We wash glass and cladding on mid-rise buildings, and rope crews and lifts are eating the margin. I want a drone that does it, with water coming up a hose from the pressure washer on the ground. Plan on 100 a year, at about €9,000 in parts and making for each aircraft.

It has to lift 30 m of filled hose (3.6 kg) plus a 0.5 kg foam head. The washer gives 150 bar through an M22 coupling, and our nozzles and foam heads sit on G 1/4 fittings. Expect the jet to push back with 35 N, and a snagged hose to jerk it down with 100 N. The jet should meet the wall square while it hovers, and setting that before take-off is fine. The water must stop if the power fails. I'd like half an hour in the air per battery, on our 48 V chargers, and 12 kg without the hose so that one person can carry it.

It works close to glass, so if it drifts in, something harmless must touch before the blades do. Keep it under 1.9 m across, ready to fly, or it won't fit our pavement cordons. It travels in a van, so it has to pack down without tools, and the crew must be able to swap the battery on site without tools or taking half of it apart. It lives in spray and cleaning agents, and gets put down hard: allow for 3 g, even on one side first.

---

## What the hose and the jet ask for

The target mass is 12 kg. My sum is 13.8 kg: airframe 7.2, battery 4.7, guards 0.9, lance 1.0. I size for that. With hose and foam head it takes off at 13.8 + 3.6 + 0.5 = 17.9 kg, or 176 N.

To hold against 35 N of recoil the aircraft leans nose-down by atan(35/176) = 11° at full height. Near the ground, with the hose lying down, it leans atan(35/135) = 14.5°. The lance must point up by as much to hit the wall square, so it gets ±15°.

A 3 g landing on one skid is 3 × 17.9 × 9.81 = 527 N.

## Choosing the layout

| Choice | Taken | Alternative, and why it loses |
|---|---|---|
| Rotors | Four, 635 mm, 1.27 m² of disc | Six within 1.9 m can be about 520 mm (3 × 520 + two 80 mm gaps + 90 mm a side for guards). That is also 1.27 m², for two more arms, and with one motor out six may not hold their heading |
| Hose | Hangs about 70 mm ahead of centre | At the nozzle, 35 N × 0.75 m = 26 N m would move 37 N from the rear rotors to the front ones |
| Packing | Arms fold, with wires through the hinges | Plug-in arms would open contacts for 55 A peaks outdoors every day |
| Airframe | Aluminium plate, beams and thin tube | Moulded carbon is lighter, but needs a tool for each shape at 100 a year |

The cost aim decides the last row, and mass pays for it. Four rotors also mean that one failed motor brings the aircraft down. So the cordon must keep people as far from it as it flies high, which is drone operators' usual rule: can you close off that much of the street?

## Rotors, motors and battery

Each motor drives its propeller directly. At 150 rpm/V it gives 60/(2π × 150) = 0.064 N m/A: 2.4 N m at its rated 38 A and 4.4 N m at its 69 A peak. Hovering with everything aboard should take about 1.9 N m in front and 1.4 N m behind. At peak torque I expect 460 N from the four, 2.6 times the take-off weight. Two 6900 bearings carry each shaft.

The 977 Wh pack, with a tenth in reserve, gives 977 × 0.9/48 = 18.3 Ah. At an estimated 36 A near the ground that is 31 minutes; at 53 A with all the hose up it is 21.

## Arms that fold but must not rattle

A hinge pin alone would leave play under every thrust change. So a collar, threaded M38 × 2, draws the arm's end face onto its root, and the faces carry the bending. Keeping them shut at 115 N × 348 mm = 40 N m takes about 8 × 40 N m/35.5 mm = 9 kN, or 9 kN × 0.15 × 38 mm = 51 N m on the collar, more than a hand gives. The lock needs a built-in lever: a wider face would need a wider thread round it, and so as much torque. Friction hinges hold a folded arm. The front arms fold up over the rear ones.

The arm is 28 × 1.2 mm tube. At 115 N of peak thrust, 278 mm from where it leaves the hinge piece, it sees 32 N m/649 mm³ = 49 MPa. Stiffness is the harder matter: I estimate sideways modes near 52 and 61 Hz, while the rotors hover at 46 to 56 Hz. The flight controller gets a notch there, set in a ground run. The notch spares only the controls, so the arms must be stiffened until their lowest mode is 15% above that range, at 64 Hz or more, and the ground run must show it. They miss that so far: it asks for (64/52)² = 1.5 times the stiffness, and how tube, hinge and guard frame share it is still to be worked out.

## Chassis and legs

Two milled beams take the arms. Two 6 mm rails and two 2 mm plates join them. Between the rails' ends and the beams only the plates carry load, so the front corners of the belly hatch are rounded to R16.

The 28 × 0.6 mm legs lean out 26°. On one skid, 527 N × 115 mm/346 mm³ = 175 MPa of bending where the leg enters its mount, plus 9 MPa along it, against about 240. The same landing pulls the rails apart below with 527 N × 180 mm/39.5 mm = 2.4 kN. The power board's tray ties them across the hatch, with about 600 N on each of four M3 screws a side if they share evenly. I put their limit near 855 N. The aircraft must not fly without all eight.

## Water at 150 bar

Water runs through swivel, titanium elbow, valve, titanium liner and nozzle. An aluminium boom round the liner carries most of the bending. The valve is normally closed and pressure-balanced, so a small 8 W coil works it. The nozzle's slit opens 2 × 1 mm, about 15 L/min at 100 bar.

The elbow must point down wherever its thread ends. Each end therefore has an O-ring, a back-up washer and a lock nut, and seals at any angle. The nut's preload is 25 N m/(0.18 × 14 mm) = 9.9 kN, or 125 MPa in the 79 mm² neck. With the lance fully down, a hose jerk adds 100 N × 78 mm/146 mm³ = 53 MPa. With the water's pull I estimate about 207 MPa, against the metal's yield of 275. The elbow's bore is therefore the valve's 6 mm: one of 8 mm would leave 57 mm² and 123 mm³ in the neck, and the same loads would take it to its yield. Grease can bring the 0.18 down to 0.12, and the sum to 270 MPa, so the torque must be set by measured preload. Every lance is pressure-tested.

With the lance fully down, a jerk turns it with 100 N × 108 mm = 11 N m. Two M5 clamp screws, 42 mm from the pivot, hold it with 130 N of friction each. On two faces at 0.15 that takes 430 N of preload; 1 N m/(0.2 × 5 mm) gives 1 kN.

## Touching the glass, changing the battery

Hoops of 10 mm tube reach at least 88 mm further out than the blade tips, so a flat wall meets them first. They plug in with snap buttons, so a bent one is changed by hand. The rear brace crosses the battery's way out, so it slides 350 mm into the right-hand rail. The battery has a quarter-turn latch whose knob must be pulled first.

## Materials and processes at 100 a year

| Pieces | Material | Process, and what it asks |
|---|---|---|
| Plates, rails, tray, shelf | 6061 | Laser; close holes drilled in jigs |
| Beams, motor pods, leg collars | 6061 | Milled; pocket corners R5.5 or more in the beams |
| Arm roots, hinge pieces, lock collars | 7075 | Turned and milled |
| Cradle | 5052 | Laser and folded, 3 mm inside radius |
| Tubes, hoops | 6061 | Sawn; hoops bent with straights for the clamp |
| Shells, mounts, covers | PA12 | Powder printing; no tools |
| Battery case | PC-ABS V0 | Injection moulded for its flame-retardant grade; 0.6° draft, walls of 1.8 to 2 mm |
| Elbow, liner, lance tip | Titanium grade 2 | Bent or turned; bears the agents, light far forward |
| Nozzle | 316 | Turned and slit |
| Seals | Closed-cell foam | Laser cut, squeezed by a third |

The motors' stators and magnet rings are bought, and their bases, bells and shafts turned. Controllers, blades, cells, valve, swivel, quick coupler, cameras and cased electronics are bought; the power board is made for this aircraft.

## Wires and water kept apart

Each arm carries two 4 mm² leads, a CAN lead and an aerial lead inside its tube, with two springy turns that give length for folding. A wet duct in the nose cools the computer's fins; the rest of the nose is closed with foam. The motor pods drain.

## Building and servicing it

Beams and rails go on the belly plate, then the power board on its tray, wires, deck and battery bay. Avionics, roof and nose follow, then legs, arms, propellers, lance, battery and guards. For service the lance, the nose and the belly cover come off, the battery leads come off their terminals behind the nose, and the board drops out on its tray.

## Check against the brief

| Target | Verdict |
|---|---|
| Lift 3.6 + 0.5 kg | To be tested; 2.6 times weight estimated |
| 150 bar; 100 N jerk | To be tested; about 207 to 270 MPa estimated in the elbow's neck, which yields at 275 |
| Square jet against 35 N | Not shown: 14.5° needed in still air, 15° available, on an estimated mass. At 12 kg it would be 16.6°, so the cradle's slots must be longer. One setting is up to about 3° off at the other end of the climb: is that square enough? |
| M22 and G 1/4 | Met: M22 on the hose whip, G 1/4 behind the nozzle |
| Water stops without power | Met: normally closed valve |
| Half an hour, 48 V | Missed at full height: 21 min; 31 near the ground, which a timed hover must confirm. Twice the battery, 4.7 kg more, would bring 21 × 2/(22.6/17.9)^1.5 = 29.6 min at full height, just short: would you accept earlier changes instead? The pack's 13 cells are full at 54.6 V: do your chargers stop there? |
| 12 kg | Missed: 13.8 kg. Carried without its battery it is 9.1 kg: would that do? |
| Under 1.9 m | Met in length and width: 1.65 × 1.66 m; missed corner to corner, at 2.0 m: can it always stand square to the kerb? The cordon itself must be far wider, in case it falls |
| Guards touch before blades | Met on flat glass, up to about 39° of roll. Missed at a post or a building's corner, which can reach the blades between the hoops: a tube must bridge each gap, the front one clear of jet and foam head at every pitch of the lance. How each is carried, and unplugs for the van, is still to be worked out. A sill that stands out over 88 mm can also reach the blades, 110 mm below the hoops: they need a lower guard. With the lance fully down, the nozzle leads beyond about 20° nose-up, so its shroud has a rubber nose that stands 8 mm beyond the metal |
| Packing and battery without tools | Battery met: latch and sliding brace. Packing by collars, thumb screws and snap buttons stays open until a hand can lock the arms; legs and lance stay on |
| 3 g, one side first | To be tested; tray screws and printed leg mounts are the weak spots |
| Spray and agents | To be tested |
| €9,000 | Not costed, which must be done before release; laser-cut and printed pieces, one mould and four rotors serve it |

The chassis plates also need a fatigue test: fast yaw commands twist them. At 1.5 mm I estimate 87 MPa against 96, so both are 2 mm thick, for 87 × 1.5/2 = 65 MPa.

The model below still lacks the stiffer arms, their better lock, the longer slots, the tubes between the hoops and the lower guard. All must be in before release, and I need your answers on flight time, chargers, weight, jet and cordon before then too.

design.py (build123d, millimetres) builds the pieces and their assembly, and ends with product, the parts list, where each made piece names the folder of its shop programs. Its other words: bodies: what moves as one, the first standing still; joins: how the copies of a body hold; joints: a tree, each at 0 in the pose drawn; stops: copies that meet at the end of a range; springs: their two ends; cables: drawn only; order: each copy with the way it comes from, and how far; show: about six seconds of the product at work; yearly: how many are made in a year; spec: the ratings, loads, sizes and flows of such a product; drives: what moves each axis; tools: tool points with their payload; balances: it walks, flies, swims or balances. Part 1 of 5:

FILE: design.py
"""Hose-fed facade cleaning quadcopter: folding arms, under-slung rotors, hoop guards, skids and a pitching lance."""

from functools import cache
from math import acos, atan2, cos, degrees, hypot, radians, sin, sqrt, tan

from build123d import *

# Airframe sizes run from the middle of the four rotors, in the plane of the arms: x along the lance, y left, z up.

# ---- Layout
HOVER = 900  # skids above the ground
ARM_HEIGHT = 308  # arms above the skids' soles
ROTOR_X = 356
ROTOR_Y = {"front": 425, "rear": 373}
SWEEP = {"front": 58, "rear": 56}  # arm to the fore-and-aft line
REACH = {"front": 348, "rear": 298}  # hinge face to rotor axis
HINGE_LEAN = {"front": 20, "rear": 0}  # the front arms fold up over the rear ones
FOLD = 110
CORNERS = [("front", 1), ("front", -1), ("rear", 1), ("rear", -1)]  # end, side (1 is left)
SPIN = [-1, 1, 1, -1]  # 1 is anticlockwise from above
BLADE_ANGLE = [89, -20, -15, 7]
LEAD_IN = 0.5
BOND, PRINT_BOND = 0.2, 0.4  # glue gap on the diameter, in metal and in sintered nylon
PRINT_GAP = 0.3
DRAFT = 0.6
RUBBER_GRIP = 0.03  # by which rubber is stretched or squeezed
SEAL_T, SEAL_GAP, SEAL_W = 1.5, 1, 4  # closed-cell foam, squeezed by a third

# ---- Screws
PITCH = {3: 0.5, 4: 0.7, 5: 0.8}
CLEARANCE = {3: 3.4, 4: 4.5, 5: 5.5}
CAP_HEAD = {3: 5.5, 4: 7, 5: 8.5}
BUTTON_HEAD = {3: (5.7, 1.65), 4: (7.6, 2.2), 5: (9.5, 2.75)}
SUNK_HEAD = {3: 6.72, 4: 8.96}  # ISO 10642
KEY = {3: 2, 4: 2.5, 5: 3}
LOCKNUT = {4: (7, 3.2, 5), 5: (8, 4.7, 6.2)}
WASHER = {4: (4.3, 9, 0.8), 5: (5.3, 10, 1)}  # ISO 7089
TAPPING_D, TAPPING_PILOT, TAPPING_HEAD = 2.9, 2.3, (5.5, 2.4)
INSERT_L, SHORT_INSERT_L = 8, 4
M3_DEPTH, M3_SHALLOW, M4_DEPTH, M4_SHALLOW = 9, 7.5, 10, 8.5

# ---- Chassis: two beams and two rails between two plates
BEAM_H, BEAM_END_W, BEAM_EDGE, BEAM_KNEE_R = 36, 38, 1, 20
BEAM_X = {"front": (111, 155), "rear": (128, 172)}  # inner and outer wall
BEAM_WALL, BEAM_FLOOR, BEAM_BLOCK, BEAM_POCKET_R = 2, 1.5, 18, 7.5
BEAM_BOSS, BEAM_RIB_Y, BEAM_SCREW_IN, BEAM_SCREW_Y, KEEL_SCREW_Y = 9, (18, 20), 5.5, 10, 15
BEAM_BAY_HALF, BEAM_BAY_R = 6.5, 5.5  # between the screws the thick walls are cut back
BEAM_NOTCH_Y, BEAM_NOTCH_Z = 50, -10
EAR_SCREWS = [(-15, -13), (-13.5, 0), (-15, 13)]  # along and across the arm, from the beam's end
EAR_INSET = BEAM_EDGE
CHIN_SCREW_Y, CHIN_SCREW_Z = 17, 11
PLATE_T, DECK_HALF, BELLY_HALF = 2, 52, 48
DECK_Z = BEAM_H / 2 + PLATE_T
RAIL_X, RAIL_Y, RAIL_T = (-122, 104), 44, 6
RAIL_FACE = RAIL_Y + RAIL_T / 2
RAIL_BAY_X, RAIL_POST_X, RAIL_DECK_X = (-112, -55, 38), 66, (-119, -68, -38, 96)
RAIL_KEEL_X, RAIL_TRAY_X, RAIL_COVER_X = (-112,), (-38, -19, 19, 38), (-68, 96)  # the tray ties the two legs together across the hatch
RAIL_TOP_X, RAIL_BOTTOM_X = (*RAIL_BAY_X, RAIL_POST_X, *RAIL_DECK_X), RAIL_KEEL_X + RAIL_TRAY_X + RAIL_COVER_X
RAIL_PIN_X, RAIL_PIN_D, RAIL_PIN_L, RAIL_PIN_WALL = (-31, 31), 3, 10, 0.6  # spring pins lead the legs' moment into both plates
RAIL_WINDOWS, RAIL_WINDOW_H, RAIL_WINDOW_R = [(-107, -73), (-15, 15), (43, 61), (71, 91)], 26, 5
RAIL_SLOTS, RAIL_SLOT_H = [(-67, -48), (-42, -25), (25, 37)], 11  # between the screw holes of both edges
DECK_WINDOWS = [(-108, -68), (-56, -16), (-4, 23), (33, 59)]  # the last one passes the cables
WINDOW_HALF, WINDOW_R = 36, 8
HATCH_X, HATCH_HALF, TRAY_X, TRAY_T = (-85, 102), 38.5, (-89, 106), 1  # the power board drops out on its tray
HATCH_R = (3, 16)  # rear and front corners; the front ones lead the front beam's load into the rails
TRAY_Z = -DECK_Z - TRAY_T
VALVE_HOLE, SENSOR_HOLE, WIRE_HOLE_D = (94, -20), (-79, 0), 8
JACK_D, JACK_PITCH, JACK_L, JACK_FLANGE, JACK_NUT = 10, 0.75, 10, (13, 2), (16, 5)  # the valve's sealed M8 socket, IEC 61076-2-104
JACK_PLUG_L, JACK_SPIGOT = 28, (6.5, 6)

# ---- Arm hinge: z runs out along the arm from the hinge face, x to the side it folds to
ROOT_L, ROOT_D, ROOT_FLATS = 42, 40, 36
ROOT_PILOT_D, ROOT_PILOT_L = 18, 4
LOCK_D, LOCK_PITCH, LOCK_THREAD_L = 38, 2, 13  # M38 x 2 on the root's barrel, greased
BARREL_L, BARREL_NECK_D, BARREL_RELIEF = 16, 35, 2.5
ROOT_SCREW_R, ROOT_SCREW_ANGLES, ROOT_SINK_D, ROOT_SINK_L = 12.5, (90, 180, 270), 7.5, 14
ROOT_HOLLOW_R, ROOT_HOLLOW_ANGLES, ROOT_HOLLOW_D = 13, (135, 225), 7  # lightening holes
WIRE_BORE = 14
PIN_X, PIN_Z, PIN_GRIP = 9, -24, 32
PIN_D, PIN_CASE_D, PIN_HEAD = 4, 8, (10, 3)  # two friction hinges of 1.5 N m hold a folded arm
PIN_SEAT_L, PIN_SEAT_X, SLOT_R = 17, 3, 3.5
TONGUE_W, TONGUE_T, TONGUE_EDGE = 11, 11.8, 1
SLOT_W, SLOT_FLOOR = 14, 2.5
SLOT_END = (PIN_Z - (TONGUE_W / 2 - (ROOT_FLATS / 2 - PIN_X) * cos(radians(FOLD))) / sin(radians(FOLD))
            - SLOT_R + sqrt(SLOT_R ** 2 - (TONGUE_T / 2 - SLOT_W / 2 + SLOT_R) ** 2))  # the folded tongue stops on it
KNUCKLE_D, KNUCKLE_SEAT_Z, KNUCKLE_FLOOR, KNUCKLE_WAY_X = 35.5, 24, 7, -4  # the collar's lip bears on a 45 degree seat
KNUCKLE_WAIST_Z, KNUCKLE_LAND_D = (5, 16), 34
CUFF_D, CUFF_END = 31.5, 70
LOCK_RING, LOCK_GROOVE_Z = (31, 2), (19, 21.7)  # O-ring 31 x 2, greased and squeezed 20%: its drag keeps the collar tight
COLLAR_D, COLLAR_TOP, COLLAR_NECK, COLLAR_BORE, COLLAR_PLAY, COLLAR_TRAVEL = 44, 30, (38, 4), 35.8, 0.2, 17
COLLAR_RECESS, COLLAR_LEAD_IN = (39.5, 14.5), 15  # the ring passes thread and recess untouched, and enters on a 15 degree cone, ISO 3601-2
FLUTES, FLUTE_D, FLUTE_DEPTH, FLUTE_L = 12, 10, 1, 38
ARM_D, ARM_WALL = 28, 1.2  # with the guards on the arms sway at about 52 and 61 Hz; the rotors hover at 46 to 56 Hz
DOWEL_D, DOWEL_L = 4, 36
DOWEL_Z = COLLAR_TOP + COLLAR_TRAVEL + DOWEL_D / 2  # it pins the tube, and its ends keep the collar captive
KEY_PLAY, KEY_BOSS = 0.1, (8, 20)  # key screws enter holes in arms and legs; their boss's diameter and reach

# ---- Motor pod: x runs out along the arm from the rotor axis
POD_D, POD_H, POD_ROOM, POD_ROOM_R, POD_FLOOR = 68, 34, 65, 5.5, -11.5
POD_BOSS_D, POD_RELIEF = 7, (51, 3.5)  # round the cover's screws; a ring under the floor, hidden by the bell: its inner diameter and depth
DRAIN_W, DRAIN_L, DRAIN_D, DRAIN_X = 7, 30, 4.5, -22  # a groove under the floor drains the well over the bearing, and through a hole the room
NECK_X, NECK_L, NECK_D, SOCKET_L, POD_BLEND = -60, 22, 33, 24, 7.5
LUG_Y, LUG_H, LUG_BLEND, LUG_SCREW_Y, LUG_SCREW_X = 24, 18, 4.5, 19, (-54.5, -43.5)
POD_KEY_X, POD_KEY_RIB = -49, (21, 9)  # reach, width
SLIT_W, SLIT_SAW_D, SLIT_END = 1.5, 32, -42
COVER_SCREW_R = 30
COVER_SCREWS = [(0, COVER_SCREW_R), (0, -COVER_SCREW_R), (-COVER_SCREW_R, 0)]
ESC_X, ESC_W, ESC_H, ESC_SCREWS, ESC_SEAT = (-19, 9), 46, 9, [(-5, 18), (-5, -18)], 8.5
ESC_PORTS, BULLET, BULLET_Y, BULLET_Z, ESC_CAN_Z = (8, 16, 13), (6, 12, 4, 6), 3.5, 1, 5.5  # bullet: sleeve and pin, diameter and length
PHASE_R, PHASE_STEP, PHASE_HOLE_D = 20, 17, 4.5

# ---- Motor, upside down under the pod
MOTOR_Z, MOTOR_FLANGE_D, MOTOR_FLANGE_T, MOTOR_SCREW_R = -15.5, 48, 6, 19
BEARING_BORE, BEARING_D, BEARING_W, BEARING_RACES, BEARING_LIP_D = 10, 22, 6, (13.8, 14.4), 18  # 6900
BEARING_SEAT = BEARING_D + 0.02  # the upper ring is bonded, the lower one floats on the preload washer
SPACER_D, SPACER_L, RETAINER_T = 13, 15, 3
PRELOAD_WASHER = (17.8, 21.6, 0.3, 1.2)  # bore, outside, sheet, working height
LOWER_BEARING_Z = MOTOR_Z - 2 * BEARING_W - SPACER_L
TOWER_D, TOWER_STEP_D, TOWER_END = 28, 32, -45.5
STATOR_D, STATOR_H, STATOR_Z, STATOR_SLOTS, COIL = 62, 18, -25.5, 24, (18.5, 29, 4.6, 2.5)  # coil: radii, width, overhang
MAGNETS, MAGNET_BORE, MAGNET_SIZE, FLUX_RING_D = 28, 63, (2, 5.5), 69
BELL_D, BELL_TOP, BELL_FLOOR, BELL_T, BELL_BOSS_D, BELL_BOSS_T = 72, -19, -47, 3, 40, 3
BELL_VENTS, BELL_VENT_D, BELL_VENT_R = 6, 11, 26.5
BELL_SKIRT, BELL_RELIEF = 67.5, (38, 66, 1.5)  # the bore under the magnets; a ring out of the floor: diameters and depth
SHAFT_HOLLOW = (6, 25)
SHAFT_FLANGE, SHAFT_PILOT_L, BELL_BORE = (15, 1.5), 3.5, BEARING_BORE + 0.02  # the retainer clamps bell, spacers and inner rings on the flange

# ---- Propeller
PROP_D, PIVOT_R, HUB_SCREW_R = 635, 21, 15
HUB_Z = BELL_FLOOR - BELL_T - BELL_BOSS_T
HUB_T, HUB_PLATE_T, HUB_END_R, HUB_RIM, HUB_STOP_D, HUB_POST_D = 4, 2, 10, 6, 14, 8
POST_HEAD, POST_SPIGOT_D, POST_PLAY, POST_TAP = (10, 1.1), 6, 0.04, 9.5  # each post is carried at both ends, by hub and hub plate
SHIM_D, SHIM_T, BLADE_WASHER = 18, 0.5, (8.2, 14, 0.15, 0.6)
BLADE_T, BLADE_SHANK_W, BLADE_SHANK_L, BLADE_SECTIONS = 6, 16, 26, 17
HUB_POST_L = SHIM_T + BLADE_T + BLADE_WASHER[3]
BLADE_ROWS = [(20, 13, 0, 4.4, 0), (32, 17, 3, 5, 0), (50, 37, 12, 5.2, -2), (72, 56, 18, 5, -4), (105, 58, 16, 4.4, -4),
              (160, 48, 12, 3.6, -2), (220, 36, 9, 2.8, -1), (270, 24, 7.5, 2, -2), (PROP_D / 2 - PIVOT_R, 10, 7, 1.2, -5)]  # station, chord, pitch, thickness, sweep
BLADE_FOLD = (106, 130)  # forward and back, until the blade meets the hub

# ---- Pod covers with their aerials
COVER_T, COVER_LIP, MAST_X, MAST_WALL, MAST_STEP = 4.5, 2, 24, 1.8, 11
COVER_WALL, COVER_LIP_W, AERIAL_HOLLOW = 1.5, 1.2, 85  # hollow up to the aerial's seat
MAST_FOOT = [(-8, 31, 7, 9), (4, 27, 15, 16), (20, 21, 21, 19)]  # z, x, half length, half width
AERIAL_MAST = [*MAST_FOOT, (42, 23, 15, 13), (75, MAST_X, 10, 9), (118, MAST_X, 6.5, 6)]
DOME_MAST = [*MAST_FOOT, (40, 23, 17, 16.5), (58, MAST_X, 16, 16)]
AERIAL_D, AERIAL_Z = 8, (55, 112)
DOME_D, DOME_TOP_D, DOME_Z, DOME_H, DOME_R, DISH_H = 54, 44, 64, 36, 10, 8
PUCK_D, PUCK_H = 36, 22
NAV_LAMP_D, NAV_LAMP_L, NAV_LAMP_AT = 9, 9, (41.5, 0, 26)

# ---- Landing gear: the leg's z runs up the leg from the skid's axis
SKID_Y, SKID_D, SKID_L, SKID_WALL = 227, 22, 404, 0.6
CAP_D, CAP_L, CAP_FLOOR = 28, 28, 3
SKID_Z = CAP_D / 2 - ARM_HEIGHT
LEG_LEAN, LEG_D, LEG_WALL, LEG_Z = 26, 28, 0.6, (13, 325)
TEE_L, TEE_H, TEE_WALL = 56, 44, 2.5
LEG_COLLAR_Z, LEG_COLLAR_D, LEG_NECK_D, LEG_SLITS = (262, 288), 41, 34, 4
LEG_LUG_X, LEG_LUG_W, LEG_LUG_BLEND, LEG_SCREW_X = 29, 16, 5.5, 23.5
LEG_SOCKET_D, LEG_SOCKET_TOP, LEG_SOCKET_TIP, LEG_KEY_Z = 38, 332, (368, 20), 300
LEG_HOLLOW, LEG_POCKET = ((25, 16), 32), (18, 20, 16, 4)  # a cone above the leg's end: diameters, depth; a pocket behind the flange: width, height, depth, radius
LEG_FLANGE_L, LEG_FLANGE_T, LEG_WEB_W, LEG_BOLTS = 62, 12, 34, [(x, z) for x in (-25, 25) for z in (-11, 11)]

# ---- Guards: four straight lines of tube that cross over the arms, and a hoop at each corner
GUARD_Y, GUARD_Z, POST_OFFSET, GUARD_LIFT = 299, 50, 16, 250
SPOKE_D, ROD_D, GUARD_WALL = 16, 10, 0.5
SPOKE_REACH, RAIL_REACH = 465, 120  # from the crossing
HOOP_CENTRE, HOOP_R, HOOP_CORNER_R, HOOP_STRAIGHT, ROD_IN = 122, 405, 40, 20, 30  # the bender clamps on the straights
HOOP_CORNER_TURN = degrees(atan2(HOOP_STRAIGHT, HOOP_R - HOOP_CORNER_R) + acos((HOOP_CENTRE - HOOP_CORNER_R) / hypot(HOOP_R - HOOP_CORNER_R, HOOP_STRAIGHT)))
HOOP_CORNER_X = HOOP_CENTRE + (HOOP_R - HOOP_CORNER_R) * sin(radians(HOOP_CORNER_TURN)) - HOOP_STRAIGHT * cos(radians(HOOP_CORNER_TURN))
HOOP_START = SPOKE_REACH - ROD_IN
HOOP_BENDS = [(HOOP_CORNER_R, HOOP_CORNER_TURN, HOOP_STRAIGHT), (HOOP_R, 270 - 2 * HOOP_CORNER_TURN, HOOP_STRAIGHT),
              (HOOP_CORNER_R, HOOP_CORNER_TURN, HOOP_CORNER_X - HOOP_START)]  # radius, angle, straight after it
GUARD_BUSH_L, GUARD_BUSH_HEAD, GUARD_BUSH_NOSE, ROD_PLAY = 32, 12, (11.7, 10), 0.1  # the nose is thin, so that a finger frees the snap button in it
GUARD_BUSH_WAIST = (12, (-28, -16))  # between the two lands that are bonded: diameter, from and to
SNAP_D, SNAP_AT, SNAP_TOP, SNAP_LEAF = 3, 5, 7.5, (18, 3, 0.3)  # hoops and braces plug in and lock by snap buttons
BRACE_COLLAR = (14, 8)  # the rear brace slides into the right rail, out of the battery's way
CROSS_D, CROSS_REACH, CROSS_WEB, CROSS_BOSS_D, CROSS_RECESS = 24, 38, 9.5, 22, 3.5
CROSS_RELIEF_D, CROSS_RELIEF = 20.4, (15, 30)  # in each of the four sockets, between two bonded lands
CLAMP_D, CLAMP_W, CLAMP_EAR, CLAMP_SCREW_Y, POST_D, POST_FOOT_D = 35, 24, (27, 14), 21.5, 16, 22  # ear and post
POST_TOP = GUARD_Z - CROSS_D / 2 + CROSS_RECESS
THUMB_L, THUMB_HEAD, THUMB_COLLAR = 25, (20, 4), (10, 7.5)  # DIN 464 M5

# ---- Body skin. Rows: z, nose x, nose half width, cheek x, half width, tail x
SKIN = [(-19, 161, 44, 157, 49, -158), (20, 163, 44, 156, 52, -158), (31, 164, 43, 153, 52, -158), (69, 166, 42, 127, 73.5, -158),
        (145, 169, 41, 129, 73.5, -158), (152, 166, 41, 128, 72, -158), (157, 140, 38, 119, 66, -156), (160, 117, 32, 104, 42, -148)]
SKIN_R, SKIN_WALL, SKIN_CROWN = (5, 8, 16), 1.5, 150  # corner radii at nose, cheek and tail
HALF_WIDTH, TOP_Z, SEAM_X, ROOF_Z = SKIN[3][4], SKIN[-1][0], 32, 138
CHIN_NOTCH, CHIN_SEAT_X, CHIN_SEAT_D = (33, 5), 158.5, 9
INTAKE_X, INTAKE_Y, INTAKE_Z = (138, 158), (2.2, 33, 40), (150.5, 154.5)
GRILLE_X, GRILLE_SIZE, GRILLE_RIM, GRILLE_T = 88, (78, 54), 2, (1.5, 7)
GRILLE_PITCH, GRILLE_SLOT_W, GRILLE_SLOTS = 9, 5, (30, 42, 44, 44, 44, 42, 30)  # slot lengths
VENT_X, VENTS, VENT_PITCH, VENT_Z, VENT_SIZE = 86, 6, 10, 90, (26, 4)
DUCT_X, DUCT_Z, DUCT_WALL, CHIMNEY_HALF, DUCT_LEG_Y = (57, 119), (103, 118), 1.2, 41, 44  # a wet duct joins intakes, grille and vents, and drains through the vents
CHIN_SEAL_Z, CHIN_SEAL_HALF, FAN_LEAD_Z, FAN_LEAD_HOLE = -2, 42, 135, (3.5, 6)
SIDE_WINDOW_AT, SIDE_WINDOW_SIZE = (88, 128), (44, 18)
PANE_T, PANE_SINK = 1, 0.5
TAB_Z, TAB_SIZE, TAB_FACE, TAB_INSERT = (85, 125), (12, 4.4, 14), HALF_WIDTH - SEAL_W - 0.25, (4, 4)
NOTCH_X, SPINE_HALF = (-107, -47), 42
PAD_X, PAD_Y, PAD_HALF, PAD_T, PAD_SCREW_X, PAD_SCREW_SEAT = -6, 55, (32, 17, 10.5), 2, 12, 153.5
PAD_TILT = degrees(atan2(SKIN[-1][0] - SKIN[-2][0], SKIN[-2][4] - SKIN[-1][4]))
TAIL_PANEL_X, TAIL_PANEL_SIZE = -131, (80, 22)
REAR_WINDOW_Y, REAR_WINDOW_Z, REAR_WINDOW_SIZE = 46, 151, (20, 7)
BEACON_X, BUTTON_X = -33, -85
BELLY_X, BELLY_COVER_HALF, BELLY_Z, BELLY_BEVEL = (-92, 109), 51.8, -30, 7

# ---- Eyes: bezel, body, body length, window
PILOT_EYE, CORNER_EYE, WORK_LAMP, BEACON, BUTTON = (36, 24, 20, 22), (24, 18, 9, 14), (24, 13, 10, 9), (32, 22, 7, 18), (30, 22, 7, 0)
BEZEL_T, WINDOW_T, BOSS_L, BLISTER_L, EYE_PLAY = 1.5, 1, 7, 10, 0.25
PILOT_AT, RANGER_AT = (169.5, -11, 132), (169.5, 22, 132)
RANGER_BEZEL, RANGER_BODY, RANGER_EYES, RANGER_WINDOW = (31, 16), (26, 12, 14), 14, 11
CORNER_AT, CORNER_AIM = (153, 57, 131), (42, 0)  # aim: azimuth, elevation
LAMP_AT, LAMP_AIM = (160, 49, 67), (46, -12)
TAIL_EYE_AT, TAIL_EYE_AIM = (-131, 56, 158.5), (90, 81)

# ---- Battery and its bay
BAY_REAR, BAY_WALL, HOOP_X, HOOP_TOP, BULKHEAD_T, BAY_FOOT, BAY_CORNER = -160, 2.5, -40, 148, 3, 11, 22
BAY_RIB_T, BAY_CROSS_X, BAY_BOSS_D, BAY_DRAIN = 1.4, (-146, -112, -84, -55, -22, 5), 7, (8, 3)
BAY_GROOVES, BAY_GROOVE = 4, (12, 6, 60, 0.8)  # pitch, width, height, depth
BAY_FLOOR_T, BAY_SKIRT_T = 1.8, 1.5
BAY_SKIRT, ROOF_BOSS_TOP, BAY_PLAY, BAY_SINK, BAY_REBATE = 50, 151.5, 0.3, 0.2, 0.8
BULKHEAD_X = SEAM_X - BULKHEAD_T
BATTERY_X, BATTERY_HALF, BATTERY_Z, BATTERY_R, BATTERY_WALL = (-150, BULKHEAD_X - SEAL_GAP), 71.5, (40, 146), (7, 26), 1.8
BATTERY_SLOTS, BATTERY_SLOT = [(y, z) for y in (-44, 44) for z in (74, 112)], (30, 8, 1.2)
CELL_GAP, BMS_T, LID_T, LID_PAD, LID_HOLLOW, LID_RIB_W = 1, 8, 4, 1.5, 1.8, 12  # a rib stays behind the lever
CASE_END_T = 2  # the end wall bears on the plug's seal
CASE_FILLET = BATTERY_WALL / 2  # in every inside corner; outside corners have one wall more
PLUG_Z, PLUG_SIZE, SOCKET_SIZE, SOCKET_EAR, SOCKET_BOSS, SOCKET_SCREW_Y = 62, (12, 32, 14), (20, 40, 22), 3, 5, 26
SOCKET_FLOAT, SOCKET_LEAD_IN = 0.5, 1.5  # the socket's contacts float, so that the bay alone carries the battery
PLUG_SEAL, PLUG_SEAL_SEAT = (60, 32, 3), 1  # squeezed by a third, it keeps the contacts dry and presses the battery against its latch
KNOB_Z, KNOB_D, KNOB_H, KNOB_FLOOR, KNOB_FLUTE_D, KNOB_POST_D, KNOB_POST_L = 76, 38, 12, 3, 10, 12, 15
LEVER_L, LEVER_W, LEVER_T, LEVER_HUB_D, LATCH_TURN = 78, 12, 3, 36, 90
PEG_D, PEG_R, PEG_IN, KNOB_PULL = 6, 12, 3.3, 2  # the pegs lock in the lid, shut and open, until the knob is pulled
LEVER_TAIL, KEEPER_X, KEEPER_HALF, KEEPER_Z, KEEPER_RAMP = (46, 16), -166, 40, 28, (30, 2)  # the tail locks in the bay's floor, and lands on its sill if the battery is not home
LATCH_RAMP_Y = (12, 42)
SPRING_D, SPRING_WIRE, SPRING_COILS, SPRING_FREE, PENNY_WASHER = 15.5, 1.2, 2.5, 15, (4.3, 20, 1.2)  # 15 N on the knob
BAIL_X, BAIL_SIZE, BAIL_D, BAIL_R, BAIL_GAP, BAIL_BLOCK, BAIL_DEPTH = -62, (100, 35), 4, 8, 4, (80, 12, 7.5), 8  # a carrying bail lies in the battery's top
RECESS_R = 4  # the corners of its recess, seen from above

# ---- Electrics
BOARD_X, BOARD_HALF, BOARD_T, BOARD_R, BOARD_STANDOFF = (-70, 76), 37, 2, 3, (4.2, 10)
BOARD_Z = TRAY_Z + BOARD_STANDOFF[1]
BOARD_SCREWS = [(x, y) for x in (-44, 50) for y in (-31, 31)]
OUTLET_Y, CAN_Y, BATTERY_PAD, UPLINK_X, UPLINK_Y = 27, 12.2, (42, 9), 54, 13.5
XT60, SIGNAL_SOCKET = (16, 15.5, 8.4), (5, 10.8, 4.2)  # length, width, height
BOARD_HOLE_D, LEAD_HOLE_D, POLE_HOLE_D, POLE_PITCH, POLE_BACK = 3.2, 5.4, 2.7, 7.2, 15.4  # the poles' sizes are the XT60's
SHELF_X, SHELF_HALF, SHELF_T, STANDOFF_L, STANDOFF_AF, STANDOFF_STUD = (61, 124), 48, 1.5, 30, 5.5, 6
AUTOPILOT = (90, (44, 60, 16))  # x, size
RECEIVER, RECEIVER_Y = (98, (44, 27, 14)), 28.5
COMPUTER, COMPUTER_FLANGE, COMPUTER_FINS, COMPUTER_SCREW_AT = (88, (40, 64, 18)), (62, 80, 2), (9, (36, 62, 12)), (27, 30)  # only its fins stand in the duct
DOCK_X, DOCK_Z, DOCK_SIZE, DOCK_PLUG, DOCK_SCREW_Y = 50, 89, (16, 24, 11), (8, 18, 6), 17.5  # the nose plugs in as it slides on
RADAR_Z, RADAR_SIZE = 92, (8, 56, 36)
GROUND_SENSOR_X, GROUND_SENSOR_W, GROUND_SENSOR_HEAD = (-82, 72), 38, (20, 66)
POWER_D, MAIN_D, SIGNAL_D, COAX_D, THIN_D = 3.5, 6.5, 2.5, 2, 1.5  # 4 mm2 and 10 mm2 leads, CAN, aerial, small devices
WAYS = {"plus": ((-2.2, 2.1), (2, -2.2)), "minus": ((-2.2, -2.1), (-2, -2.2)), "CAN": ((-4.7, 0), (0, 1.2)), "aerial": ((0.4, 0), (2.4, 3.4))}  # in the hinge, in the pod
SLEEVE_BORE, ROOT_SLEEVE_L, POD_SLEEVE_L, DOWEL_DODGE = 12, 28, 10, 4.5
BEAM_ENTRY, LOOM_Z, RISER_X, ROOF_LOOM_Z, ROOF_LOOM_D = 66, 12, 56, 152.5, 4.5
LOOP_R, LOOP_QUARTERS, LOOP_STEP = 8.5, 8, 18  # two springy turns in each arm give 35 mm, and draw back the 20 that folding takes
FAN_S, FAN_T, FAN_P, FAN_HOLE, FAN_BORE, FAN_HUB, FAN_BLADES, FAN_STRUT = 40, 10, 32, 3.5, 37.4, 21, 7, 2

# ---- Lance: x runs along it from the pivot
LANCE_PIVOT, LANCE_PITCH, LANCE_RANGE, LANCE_DROP = (150, 0, -43), 4, 15, 19
BOX_W, BOX_SIDE = 44, [(-12, -36, 4), (54, -36, 4), (54, -4, 4), (12, 7, 4), (-12, 7, 4)]
BOX_POCKET, BOX_POCKET_DEPTH = [(-9, -8, 3.5), (-9, -17, 3.5), (33, -30, 3.5), (33, -1, 3.5)], 5  # in both sides, behind the cheeks
SET_R, SET_ANGLE = 42, -14  # the clamp screws draw the cheeks onto brass inserts
CRADLE_T, CRADLE_PLAY, CRADLE_R = 2, 0.2, 3
CHEEK = [(110, -26), (110, -34, 4), (140, -60, 10), (178, -74, 10), (203, -74, 6), (203, -26)]
GIMBAL_X, GIMBAL_HALF, PRONG_X, PRONG_Y, PRONG_W, PRONG_BEND = (110, 178), 30, 186, 58, 10, 52
GIMBAL_T, GIMBAL_R = 4, 10
GIMBAL_WINDOW = ((122, 144), 17, 5)  # between belly plate and cradle: from and to, half width, radius
PRONG_STRAIGHT, PRONG_L, PRONG_SPREAD, PRONG_EYE = 16, 55, 18, (14, 7)
VALVE_D, VALVE_X, VALVE_STROKE, BOX_WEB, VALVE_SCREW_X, VALVE_TAP = 28, (-26, 30), 3, 3, (-4, 4.5), 7
PLUNGER_D, PLUNGER_X, VALVE_CHAMBER, VALVE_WAYS = 8, (-13, 12), (14, 6), (4, 2.5, 5.5)  # a tube that is wetted at both ends, so that the pressure does not load it; ways: count, diameter, radius
WATER_BORE, PORT_L, ENGAGE = 6, 11, 10
BOOM_D, BOOM_WALL, LINER_D, LINER_WALL, LINER_PITCH = 18, 0.6, 10, 1.5, 1
TIP_X, TIP_D, TIP_L, TIP_SOCKET, TIP_FLATS = 455, 22, 35, 12, (19, 12)
G14_D, G14_PITCH, G14_CORE = 13.157, 1.337, 11.8  # G 1/4, ISO 228
COUPLER_D, COUPLER_L, COUPLER_HEX = 24, 32, (17, 6)
NOZZLE_D, NOZZLE_L, NOZZLE_STEM_D, NOZZLE_FACE_D = 18, 64, 10, 8
NOZZLE_WEB, FAN_SLIT = 1.1, (1, 1.7)  # the slit opens 2 x 1 mm of the bore's pointed end: 15 L/min at 100 bar
SHROUD_D, SHROUD_L, SHROUD_BORE, SHROUD_NOSE, SHROUD_GROOVES = 28, 68, 22, (25, 14), (10, 16, 22)
SHROUD_RUBBER = (31, 22)  # a sleeve on the shroud's nose, 8 mm longer than it, meets the glass before the metal: diameter, length
SHROUD_GROOVE, SHROUD_SEAT = (2, 1), 16
ELBOW_D, ELBOW_PITCH, ELBOW_WALL, ELBOW_R, ELBOW_X, ELBOW_TAIL = 14, 1.5, 4, 28, -88, 24  # M14 x 1.5
STUD_L, STUD_IN, STUD_NECK, STUD_NECK_D, STUD_NECK_R = 20, 11, (7.5, 13), 11.7, 0.5  # the elbow's adjustable stud ends, ISO 6149-3, from the tip
STUD_RING, STUD_WASHER = (11.3, 2.2), (11.8, 19.5, 1)  # their O-ring, and its back-up washer, which slides on the neck
STUD_CHAMFER = 1.4  # the tip enters the O-ring's bore, and leads ring and washer over the thread
STUD_PORT_L, STUD_SEAT_D, STUD_SEAT_L, STUD_SEAT_ANGLE = 12, 15.8, 2.4, 15  # the ISO 6149-1 ports of valve and swivel, with the O-ring's cone
ELBOW_NUT, HOSE_RING = (21, 7), (14.2, 18, 1.5)  # ISO 4035 lock nuts, greased, at 25 N m; DIN 7603 copper ring
SWIVEL_D, SWIVEL_L, FERRULE_D, FERRULE_L, HOSE_D = 20, 22, 19, 26, 16
SWIVEL_FLATS = (17, 9)  # a spanner holds the swivel here while its lock nut is tightened
SPINDLE_HEX, SPINDLE_GAP = (19, 5.5), 0.5  # a spanner holds the spindle here while the hose end is tightened
SPINDLE_FACE = SWIVEL_L + SPINDLE_GAP + SPINDLE_HEX[1]
COUPLING_D, COUPLING_L, HOSE_BEND_R, HOSE_TRAIL = 24, 70, 140, 200  # the hose's slack trails aft on the ground, to its coupling

ABOVE = (Align.CENTER, Align.CENTER, Align.MIN)
BELOW = (Align.CENTER, Align.CENTER, Align.MAX)
FLIP = Rot(180, 0, 0)
TO_X, TO_Y, TO_RIGHT = Rot(0, 90, 0), Rot(-90, 0, 0), Rot(90, 0, 0)  # turn z onto +x, +y, -y
FAR = 400


# ================================================================ Sketch and feature helpers
def polar(r, angle):
    return r * cos(radians(angle)), r * sin(radians(angle))


def between(rows, at):
    """The row at a station, on straight lines between the given rows."""
    low, high = next(pair for pair in zip(rows, rows[1:]) if at <= pair[1][0] + 1e-6)
    return [a + (b - a) * (at - low[0]) / (high[0] - low[0]) for a, b in zip(low, high)]


def outline(points, plane=Plane.XY):
    """A face through corners (x, y) or (x, y, radius)."""
    with BuildSketch(plane) as sketch:
        with BuildLine():
            Polyline(*[p[:2] for p in points], close=True)
        make_face()
        for p in points:
            if len(p) > 2:
                fillet(sketch.vertices().sort_by_distance((p[0], p[1], 0))[0], p[2])
    return sketch.sketch


def both_sides(points):
    """An outline's corners at +y, followed by their mirror images."""
    return [*points, *[(p[0], -p[1], *p[2:]) for p in reversed(points)]]


def window(xs, half, r):
    return outline(both_sides([(xs[0], half, r), (xs[1], half, r)]))


def stadium(length, width, place=Location(), turn=0):
    with BuildSketch(Plane(place)) as sketch:
        SlotOverall(length, width, rotation=turn)
    return sketch.sketch


def lathe_section(outside, inside=()):
    """Half section for a revolve about z: (diameter, z) along the outside, then back along the bore."""
    back = list(reversed(inside)) or [(0, outside[-1][1]), (0, outside[0][1])]
    return outline([(d / 2, z) for d, z in [*outside, *back]], Plane.XZ)


def block(xs, ys, zs, mode=Mode.ADD):
    with Locations((sum(xs) / 2, sum(ys) / 2, sum(zs) / 2)):
        Box(*[abs(b - a) for a, b in (xs, ys, zs)], mode=mode)


def boss(places, d, depth):
    with Locations(*places):
        Cylinder(d / 2, depth, align=BELOW)


def drill(places, d, depth, lead_in=0):
    """Holes that go down each place's z."""
    with Locations(*places):
        Cylinder(d / 2, depth, align=BELOW, mode=Mode.SUBTRACT)
        if lead_in:
            Cone(d / 2, d / 2 + lead_in, lead_in, align=BELOW, mode=Mode.SUBTRACT)


def groove(inner, outer, zs):
    """Takes out a ring about z, between two diameters and two heights."""
    revolve(lathe_section([(outer, z) for z in zs], [(inner, z) for z in zs]), Axis.Z, mode=Mode.SUBTRACT)


def pilot_depth(d, depth):
    return depth + 2 * PITCH[d]


def tap(places, d, depth):
    drill(places, d, depth)
    drill(places, d - PITCH[d], pilot_depth(d, depth))


def countersink(places, depth):
    drill(places, CLEARANCE[4], depth, lead_in=(SUNK_HEAD[4] - CLEARANCE[4]) / 2)


def key_seat(place):
    """A boss in nylon for the insert of a key screw, which reaches into a tube's wall."""
    d, reach = KEY_BOSS
    boss([place], d, reach - ARM_D / 2 - 1)
    drill([place], 4, SHORT_INSERT_L + 0.5)
    drill([place], CLEARANCE[3], reach - ARM_D / 2 + 1)


def on_level(points, z, turn=Location()):
    return [Pos(x, y, z) * turn for x, y in points]


def aimed(at, aim, side=1):
    (x, y), up = polar(1, aim[0]), radians(aim[1])
    return Plane((at[0], side * at[1], at[2]), z_dir=(x * cos(up), side * y * cos(up), sin(up))).location


def spot(place, point=(0, 0, 0)):
    return (place * Pos(*point)).position


def heading(place, way=(0, 0, 1)):
    return spot(place, way) - place.position


# ================================================================ Where the joints stand
def pod_place(end, side):
    ahead = 1 if end == "front" else -1
    return Pos(ahead * ROTOR_X, side * ROTOR_Y[end], 0) * Rot(0, 0, side * (90 - ahead * (90 - SWEEP[end])))


def hinge_place(end, side):
    pod = pod_place(end, side)
    fold_side = side if end == "front" else -side
    across, up = polar(1, HINGE_LEAN[end])
    return pod * Plane((-REACH[end], 0, 0), x_dir=(0, fold_side * across, up), z_dir=(1, 0, 0)).location


def beam_end(end, side):
    return pod_place(end, side) * Pos(-REACH[end] - ROOT_L, 0, 0)


def post_station(end):
    """How far the guard clamp stands from the rotor, along the arm."""
    y = GUARD_Y + (POST_OFFSET if end == "front" else -POST_OFFSET)
    return (y - ROTOR_Y[end]) / sin(radians(SWEEP[end]))


def post_place(end, side):
    return pod_place(end, side) * Pos(post_station(end), 0, 0)


def crossing(end, side):
    return Pos(post_place(end, side).position.X + POST_OFFSET, side * GUARD_Y, GUARD_Z)


LEG = Pos(0, SKID_Y, SKID_Z) * Rot(LEG_LEAN, 0, 0)
SIDES = [Rot(0, 0, 0), Rot(0, 0, 180)]
LANCE = Pos(*LANCE_PIVOT) * Rot(0, -LANCE_PITCH, 0)


def on_lance(x):
    return LANCE * Pos(x, 0, -LANCE_DROP) * TO_X


# ================================================================ Chassis
def beam_side(end, outer, inner, tip):
    """Corners of a beam's left half, outer wall first, set in from the outer wall, the inner wall and the end."""
    ahead = 1 if end == "front" else -1
    (dx, dy), base = polar(1, SWEEP[end]), beam_end(end, 1).position
    points = []
    for way, wall, inset in ((1, BEAM_X[end][1] - outer, outer), (-1, BEAM_X[end][0] + inner, inner)):
        x = abs(base.X) - tip * dx + way * (BEAM_END_W / 2 - inset) * dy
        y = base.Y - tip * dy - way * (BEAM_END_W / 2 - inset) * dx
        knee, nose = (ahead * wall, y - (x - wall) * dy / dx), (ahead * x, y)
        points += [knee, nose] if way > 0 else [nose, knee]
    return points


def beam_plan(end):
    outer_knee, outer, inner, inner_knee = beam_side(end, 0, 0, 0)
    return outline(both_sides([(*outer_knee, BEAM_KNEE_R), outer, inner, (*inner_knee, BEAM_KNEE_R)]))


def beam_pockets(end):
    ahead = 1 if end == "front" else -1
    r, (x0, x1) = BEAM_POCKET_R, BEAM_X[end]
    (wall, _), outer, inner, knee = beam_side(end, BEAM_WALL, BEAM_WALL, BEAM_BLOCK)
    corner = outer[1] + (outer[0] - wall) * ahead / tan(radians(SWEEP[end]))  # where the outer wall meets the end block
    left = [(wall, BEAM_RIB_Y[1], r), (wall, corner, r), (*inner, r), (*knee, BEAM_KNEE_R - BEAM_WALL), (knee[0], BEAM_RIB_Y[1], r)]
    return [outline(left), outline([(x, -y, r) for x, y, r in left]), window((ahead * (x0 + BEAM_BOSS), ahead * (x1 - BEAM_BOSS)), BEAM_RIB_Y[0], r)]


def beam_bay(end):
    ahead, (x0, x1) = 1 if end == "front" else -1, BEAM_X[end]
    return window((ahead * (x0 + BEAM_WALL), ahead * (x1 - BEAM_WALL)), BEAM_BAY_HALF, BEAM_BAY_R)


def beam_notches(end):
    """Ways for the arms' wires through the inner wall."""
    ahead = 1 if end == "front" else -1
    x0, x1 = ahead * (BEAM_X[end][0] - 2 * BEAM_POCKET_R - 1), ahead * (BEAM_X[end][0] + BEAM_WALL + 2 * BEAM_POCKET_R)
    return [outline([(x, side * y, BEAM_POCKET_R) for x, y in ((x0, BEAM_RIB_Y[1]), (x1, BEAM_RIB_Y[1]), (x1, BEAM_NOTCH_Y), (x0, BEAM_NOTCH_Y))]) for side in (1, -1)]


def beam_screws(end, wall, y=BEAM_SCREW_Y):
    """Two screws in the inner (0) or the outer (1) wall."""
    x = BEAM_X[end][wall] + (BEAM_SCREW_IN if wall == 0 else -BEAM_SCREW_IN)
    return [(x if end == "front" else -x, side * y) for side in (1, -1)]


def keel_screws(end):
    return beam_screws(end, 0, KEEL_SCREW_Y) + beam_screws(end, 1, KEEL_SCREW_Y)


def ear_screws(end):
    return [tuple(spot(beam_end(end, side), (u, v, 0)))[:2] for side in (1, -1) for u, v in EAR_SCREWS]


def root_screw_places(z):
    return on_level([polar(ROOT_SCREW_R, a) for a in ROOT_SCREW_ANGLES], z)


CHIN_SCREWS = [Pos(BEAM_X["front"][1], y, CHIN_SCREW_Z) * TO_X for y in (CHIN_SCREW_Y, -CHIN_SCREW_Y)]


def beam(end):
    with BuildPart() as part:
        extrude(beam_plan(end), amount=BEAM_H / 2, both=True)
        chamfer(part.faces().sort_by(Axis.Z)[-1].edges(), BEAM_EDGE)
        for pocket in (*beam_pockets(end), beam_bay(end)):
            extrude(Pos(0, 0, BEAM_FLOOR - BEAM_H / 2) * pocket, amount=BEAM_H, mode=Mode.SUBTRACT)
        for notch in beam_notches(end):
            extrude(Pos(0, 0, BEAM_NOTCH_Z) * notch, amount=BEAM_H, mode=Mode.SUBTRACT)
        for side in (1, -1):
            hinge = hinge_place(end, side)
            drill([hinge * Pos(0, 0, -ROOT_L)], ROOT_PILOT_D, ROOT_PILOT_L + 0.5, LEAD_IN)
            drill([hinge * Pos(0, 0, -ROOT_L)], WIRE_BORE, BEAM_BLOCK + 6)
            tap([hinge * p for p in root_screw_places(-ROOT_L)], 4, M4_SHALLOW)
        tap(on_level(beam_screws(end, 0) + beam_screws(end, 1), BEAM_H / 2), 3, M3_DEPTH)
        tap(on_level(ear_screws(end), BEAM_H / 2), 3, M3_SHALLOW)
        tap(on_level(keel_screws(end), -BEAM_H / 2, FLIP), 4, M4_DEPTH)
        if end == "front":
            tap(CHIN_SCREWS, 3, M3_SHALLOW)
    return part.part


def make_front_beam():
    return beam("front")


def make_rear_beam():
    return beam("rear")


def rail_points(xs):
    return [(x, y) for x in xs for y in (RAIL_Y, -RAIL_Y)]


DECK_SCREWS = beam_screws("front", 1) + beam_screws("rear", 1) + ear_screws("front") + ear_screws("rear") + rail_points(RAIL_DECK_X)
BAY_SCREWS, BAY_FOOT_SCREWS = rail_points(RAIL_BAY_X[:-1]) + beam_screws("rear", 0), rail_points(RAIL_BAY_X[-1:])
SHELF_POSTS = rail_points([RAIL_POST_X]) + beam_screws("front", 0)
RAIL_PINS = rail_points(RAIL_PIN_X)
CRADLE_SCREWS, KEEL_SCREWS = keel_screws("front"), keel_screws("rear")

def make_deck():
    front, rear = (beam_side(end, EAR_INSET, EAR_INSET, EAR_INSET) for end in ("front", "rear"))
    edge = [(*front[0], BEAM_KNEE_R), (*front[1], 3), (*front[2], 3), (*front[3], BEAM_KNEE_R), (front[3][0], DECK_HALF, 5),
            (rear[3][0], DECK_HALF, 5), (*rear[3], BEAM_KNEE_R), (*rear[2], 3), (*rear[1], 3), (*rear[0], BEAM_KNEE_R)]
    with BuildPart() as part:
        extrude(outline(both_sides(edge)), amount=PLATE_T)
        for xs in DECK_WINDOWS:
            extrude(window(xs, WINDOW_HALF, WINDOW_R), amount=PLATE_T, mode=Mode.SUBTRACT)
        drill(on_level(DECK_SCREWS + BAY_SCREWS + BAY_FOOT_SCREWS + SHELF_POSTS, PLATE_T), CLEARANCE[3], PLATE_T)
        drill(on_level(RAIL_PINS, PLATE_T), RAIL_PIN_D, PLATE_T)
    return part.part


def make_belly_plate():
    with BuildPart() as part:
        extrude(window((-BEAM_X["rear"][1] - 1, BEAM_X["front"][1] + 1), BELLY_HALF, 3), amount=PLATE_T)
        extrude(outline(both_sides([(x, HATCH_HALF, r) for x, r in zip(HATCH_X, HATCH_R)])), amount=PLATE_T, mode=Mode.SUBTRACT)
        drill(on_level(CRADLE_SCREWS + KEEL_SCREWS, PLATE_T), CLEARANCE[4], PLATE_T)
        drill(on_level(rail_points(RAIL_BOTTOM_X), PLATE_T), CLEARANCE[3], PLATE_T)
        drill(on_level(RAIL_PINS, PLATE_T), RAIL_PIN_D, PLATE_T)
    return part.part


def make_board_tray():
    with BuildPart() as part:
        extrude(window(TRAY_X, BELLY_HALF, 3), amount=TRAY_T)
        drill(on_level(rail_points(RAIL_TRAY_X + RAIL_COVER_X), TRAY_T), CLEARANCE[3], TRAY_T)
        drill(on_level(BOARD_SCREWS, TRAY_T), BOARD_STANDOFF[0], TRAY_T)
        drill(on_level([SENSOR_HOLE], TRAY_T), WIRE_HOLE_D, TRAY_T)
        drill(on_level([VALVE_HOLE], TRAY_T), JACK_D + 0.2, TRAY_T)
    return part.part


def rail_edges(top, bottom):
    return [Pos(x, BEAM_H / 2, RAIL_T / 2) * TO_Y for x in top] + [Pos(x, -BEAM_H / 2, RAIL_T / 2) * TO_RIGHT for x in bottom]


RAIL_TAPS, RAIL_PIN_HOLES = rail_edges(RAIL_TOP_X, RAIL_BOTTOM_X), rail_edges(RAIL_PIN_X, RAIL_PIN_X)


def make_side_rail():
    """Drawn flat: y is up in the aircraft."""
    with BuildPart() as part:
        extrude(window(RAIL_X, BEAM_H / 2, 2), amount=RAIL_T)
        for spans, high in ((RAIL_WINDOWS, RAIL_WINDOW_H), (RAIL_SLOTS, RAIL_SLOT_H)):
            for xs in spans:
                extrude(window(xs, high / 2, RAIL_WINDOW_R), amount=RAIL_T, mode=Mode.SUBTRACT)
        tap(RAIL_TAPS, 3, M3_DEPTH)
        drill(RAIL_PIN_HOLES, RAIL_PIN_D, RAIL_PIN_L)
        drill(on_level(LEG_BOLTS, RAIL_T), 4, RAIL_T)
    return part.part


def make_shelf():
    with BuildPart() as part:
        extrude(window(SHELF_X, SHELF_HALF + 1, 4), amount=SHELF_T)
        drill(on_level(SHELF_POSTS, SHELF_T), CLEARANCE[3], SHELF_T)
    return part.part


# ================================================================ Arm and hinge
ROOT_OUTSIDE = [(ROOT_PILOT_D - 0.04 - 2 * LEAD_IN, -ROOT_L - ROOT_PILOT_L), (ROOT_PILOT_D - 0.04, -ROOT_L - ROOT_PILOT_L + LEAD_IN),
                (ROOT_PILOT_D - 0.04, -ROOT_L), (ROOT_D, -ROOT_L), (ROOT_D, -BARREL_L - LEAD_IN), (BARREL_NECK_D, -BARREL_L - LEAD_IN),
                (BARREL_NECK_D, -LOCK_THREAD_L), (LOCK_D, -LOCK_THREAD_L), (LOCK_D, -1.25), (KNUCKLE_D, 0)]
ROOT_HOLLOWS = on_level([polar(ROOT_HOLLOW_R, a) for a in ROOT_HOLLOW_ANGLES], 0)
ROOT_SIDE_VIEW = Plane(origin=(0, 0, 0), x_dir=(0, 0, 1), z_dir=(1, 0, 0))


def root_slots():
    """The tongue's slot and the seats of the friction hinges' heads, seen from the folding side: (z, y)."""
    slot = window((SLOT_END, 2 * SLOT_R + 2), SLOT_W / 2, SLOT_R)
    seats = [Pos(0, side * (PIN_GRIP / 2 + SLOT_R + 0.5)) * window((PIN_Z - PIN_SEAT_L / 2, PIN_Z + PIN_SEAT_L / 2), SLOT_R + 0.5, SLOT_R) for side in (1, -1)]
    return slot, seats


def make_arm_root():
    slot, seats = root_slots()
    with BuildPart() as part:
        revolve(lathe_section(ROOT_OUTSIDE), Axis.Z)
        with Locations((0, 0, -BARREL_L)), PolarLocations(ROOT_FLATS, 4):
            Box(ROOT_FLATS, ROOT_D, ROOT_L, align=BELOW, mode=Mode.SUBTRACT)
        drill([Location()], WIRE_BORE, FAR, LEAD_IN)
        drill(root_screw_places(0), CLEARANCE[4], ROOT_L)
        drill(root_screw_places(0), ROOT_SINK_D, ROOT_SINK_L)
        drill(ROOT_HOLLOWS, ROOT_HOLLOW_D, ROOT_L)
        block((PIN_X, ROOT_D), (-ROOT_D, ROOT_D), (-BARREL_RELIEF, 0), Mode.SUBTRACT)  # the knuckle's rim swings through here
        extrude(ROOT_SIDE_VIEW.offset(SLOT_FLOOR) * slot, amount=ROOT_D, mode=Mode.SUBTRACT)
        for seat in seats:
            extrude(ROOT_SIDE_VIEW.offset(PIN_SEAT_X) * seat, amount=ROOT_D, mode=Mode.SUBTRACT)
        drill([Pos(PIN_X, ROOT_D / 2, PIN_Z) * TO_Y], PIN_CASE_D, ROOT_D)
    return part.part


KNUCKLE_OUTSIDE = [(KNUCKLE_D, 0), (KNUCKLE_D, KNUCKLE_WAIST_Z[0]), (KNUCKLE_LAND_D, KNUCKLE_WAIST_Z[0]), (KNUCKLE_LAND_D, KNUCKLE_SEAT_Z),
                   (CUFF_D, KNUCKLE_SEAT_Z + (KNUCKLE_LAND_D - CUFF_D) / 2), (CUFF_D, CUFF_END - LEAD_IN), (CUFF_D - 2 * LEAD_IN, CUFF_END)]
KNUCKLE_INSIDE = [(0, 0), (0, KNUCKLE_FLOOR), (ARM_D + BOND, KNUCKLE_FLOOR), (ARM_D + BOND, CUFF_END - LEAD_IN), (ARM_D + BOND + 2 * LEAD_IN, CUFF_END)]
KNUCKLE_WAY, DOWEL_HOLE = Pos(KNUCKLE_WAY_X, 0, 0) * FLIP, Pos(0, CUFF_D / 2, DOWEL_Z) * TO_Y


def tongue_section():
    """The edges that the leads lie over when the arm is folded are bevelled."""
    back, half = PIN_X - TONGUE_W / 2, TONGUE_T / 2
    return outline(both_sides([(back, half - TONGUE_EDGE), (back + TONGUE_EDGE, half), (back + TONGUE_W, half)]))


def make_knuckle():
    with BuildPart() as part:
        with BuildSketch(Plane.XZ):
            with Locations((PIN_X, PIN_Z / 2 + TONGUE_W / 4)):
                SlotCenterToCenter(TONGUE_W / 2 - PIN_Z, TONGUE_W, rotation=90)
        extrude(amount=TONGUE_T / 2, both=True)
        extrude(tongue_section(), amount=FAR, dir=(0, 0, -1), mode=Mode.INTERSECT)
        revolve(lathe_section(KNUCKLE_OUTSIDE, KNUCKLE_INSIDE), Axis.Z)
        groove(CUFF_D, KNUCKLE_D + 2, KNUCKLE_WAIST_Z)
        groove(LOCK_RING[0], KNUCKLE_D + 2, LOCK_GROOVE_Z)
        drill([KNUCKLE_WAY], WIRE_BORE, KNUCKLE_FLOOR)
        drill([Pos(PIN_X, TONGUE_T / 2, PIN_Z) * TO_Y], PIN_D, TONGUE_T)
        drill([DOWEL_HOLE], DOWEL_D, CUFF_D)
    return part.part


COLLAR_SHOULDER = COLLAR_TOP - COLLAR_NECK[1]
COLLAR_OUTSIDE = [(COLLAR_D - 2, -BARREL_L), (COLLAR_D, -BARREL_L + 1), (COLLAR_D, COLLAR_SHOULDER - 1), (COLLAR_D - 2, COLLAR_SHOULDER),
                  (COLLAR_NECK[0], COLLAR_SHOULDER), (COLLAR_NECK[0], COLLAR_TOP - LEAD_IN), (COLLAR_NECK[0] - 2 * LEAD_IN, COLLAR_TOP)]
COLLAR_LAND = KNUCKLE_LAND_D + COLLAR_PLAY
COLLAR_INSIDE = [(LOCK_D, -BARREL_L), (LOCK_D, LEAD_IN), (COLLAR_RECESS[0], LEAD_IN), COLLAR_RECESS, (COLLAR_BORE, COLLAR_RECESS[1]),
                 (COLLAR_LAND, COLLAR_RECESS[1] + (COLLAR_BORE - COLLAR_LAND) / 2 / tan(radians(COLLAR_LEAD_IN))), (COLLAR_LAND, KNUCKLE_SEAT_Z - COLLAR_PLAY / 2),
                 (CUFF_D + COLLAR_PLAY, KNUCKLE_SEAT_Z + (KNUCKLE_LAND_D - CUFF_D - COLLAR_PLAY) / 2), (CUFF_D + COLLAR_PLAY, COLLAR_TOP)]
FLUTE_R = COLLAR_D / 2 + FLUTE_D / 2 - FLUTE_DEPTH


def make_lock_collar():
    """A union nut: it screws onto the root, and its lip draws the knuckle's face onto the root's."""
    with BuildPart() as part:
        revolve(lathe_section(COLLAR_OUTSIDE, COLLAR_INSIDE), Axis.Z)
        with Locations((0, 0, COLLAR_TOP)), PolarLocations(FLUTE_R, FLUTES):
            Cylinder(FLUTE_D / 2, FLUTE_L, align=BELOW, mode=Mode.SUBTRACT)
    return part.part


def tube(d, wall, length):
    with BuildPart() as part:
        with BuildSketch():
            Circle(d / 2)
            Circle(d / 2 - wall, mode=Mode.SUBTRACT)
        extrude(amount=length)
    return part.part


def arm_length(end):
    return REACH[end] - KNUCKLE_FLOOR + NECK_X + SOCKET_L


def arm_place(end):
    """The tube's place, seen from its pod."""
    return Pos(KNUCKLE_FLOOR - REACH[end], 0, 0) * TO_X


def arm_holes(end):
    """Places, diameter and depth: the dowel's holes, for a left and a right arm, and those that key guard clamp and pod."""
    dowels = [Rot(0, 0, lean) * Pos(ARM_D / 2, 0, DOWEL_Z - KNUCKLE_FLOOR) * TO_X for lean in sorted({HINGE_LEAN[end], -HINGE_LEAN[end]})]
    clamp, pod = (arm_place(end).inverse() * Pos(x, -ARM_D / 2, 0) * TO_RIGHT for x in (post_station(end), POD_KEY_X))
    return [(dowels, DOWEL_D + KEY_PLAY, ARM_D), ([clamp], 3 + KEY_PLAY, 2 * ARM_WALL), ([pod], 4 + KEY_PLAY, 2 * ARM_WALL)]


def arm_tube(end):
    with BuildPart() as part:
        add(tube(ARM_D, ARM_WALL, arm_length(end)))
        for places, d, depth in arm_holes(end):
            drill(places, d, depth)
    return part.part


def make_front_arm():
    return arm_tube("front")


def make_rear_arm():
    return arm_tube("rear")


# ================================================================ Pod and motor
MOTOR_SCREWS = [polar(MOTOR_SCREW_R, 45 + 90 * k) for k in range(4)]
PHASE_HOLES = [polar(PHASE_R, k * PHASE_STEP) for k in (-1, 0, 1)]
POD_KEY = Pos(POD_KEY_X, -POD_KEY_RIB[0], 0) * TO_RIGHT
LUG_SCREWS = [(x, LUG_SCREW_Y) for x in LUG_SCREW_X]
SLIT_SAW_Y = ARM_D / 2 - 0.5 + SLIT_SAW_D / 2
POD_MOUTH = Pos(NECK_X, 0, 0) * TO_X * FLIP
POD_WAY_L = SOCKET_L + POD_SLEEVE_L + 1
DRAIN_HOLE = Pos(DRAIN_X, 0, POD_FLOOR)


def pod_plan():
    with BuildSketch() as sketch:
        Circle(POD_D / 2)
        with Locations((NECK_X / 2, (LUG_Y - POD_KEY_RIB[0] - 0.5) / 2)):
            Rectangle(-NECK_X, LUG_Y + POD_KEY_RIB[0] + 0.5)
        fillet(sketch.vertices().filter_by_position(Axis.X, NECK_X + 1, 0), POD_BLEND)
    return sketch.sketch


def pod_room(inset=0):
    """Round, but for the bosses of the cover's screws."""
    with BuildSketch() as sketch:
        Circle(POD_ROOM / 2 - inset)
        with PolarLocations(COVER_SCREW_R, len(COVER_SCREWS), start_angle=90, angular_range=270):
            Circle(POD_BOSS_D / 2 + inset, mode=Mode.SUBTRACT)
        fillet(sketch.vertices().filter_by_position(Axis.X, -POD_ROOM, POD_ROOM / 4), POD_ROOM_R - inset)
    return sketch.sketch


def lugged_ring(d, reach, width, blend):
    """A split clamp's outline, its lug along +x."""
    with BuildSketch() as sketch:
        Circle(d / 2)
        with Locations((reach / 2, 0)):
            Rectangle(reach, width)
        fillet(sketch.vertices().filter_by_position(Axis.X, 1, reach - 1), blend)
        fillet(sketch.vertices().group_by(Axis.X)[-1], 1.5)
    return sketch.sketch


def pod_neck():
    with BuildSketch() as sketch:
        add(lugged_ring(NECK_D, LUG_Y - 0.5, LUG_H, LUG_BLEND))
        add(lugged_ring(NECK_D, *POD_KEY_RIB, LUG_BLEND), rotation=180)
    return sketch.sketch


def pod_drain():
    return stadium(DRAIN_L, DRAIN_W, Pos(-DRAIN_L / 2, 0, -POD_H / 2))
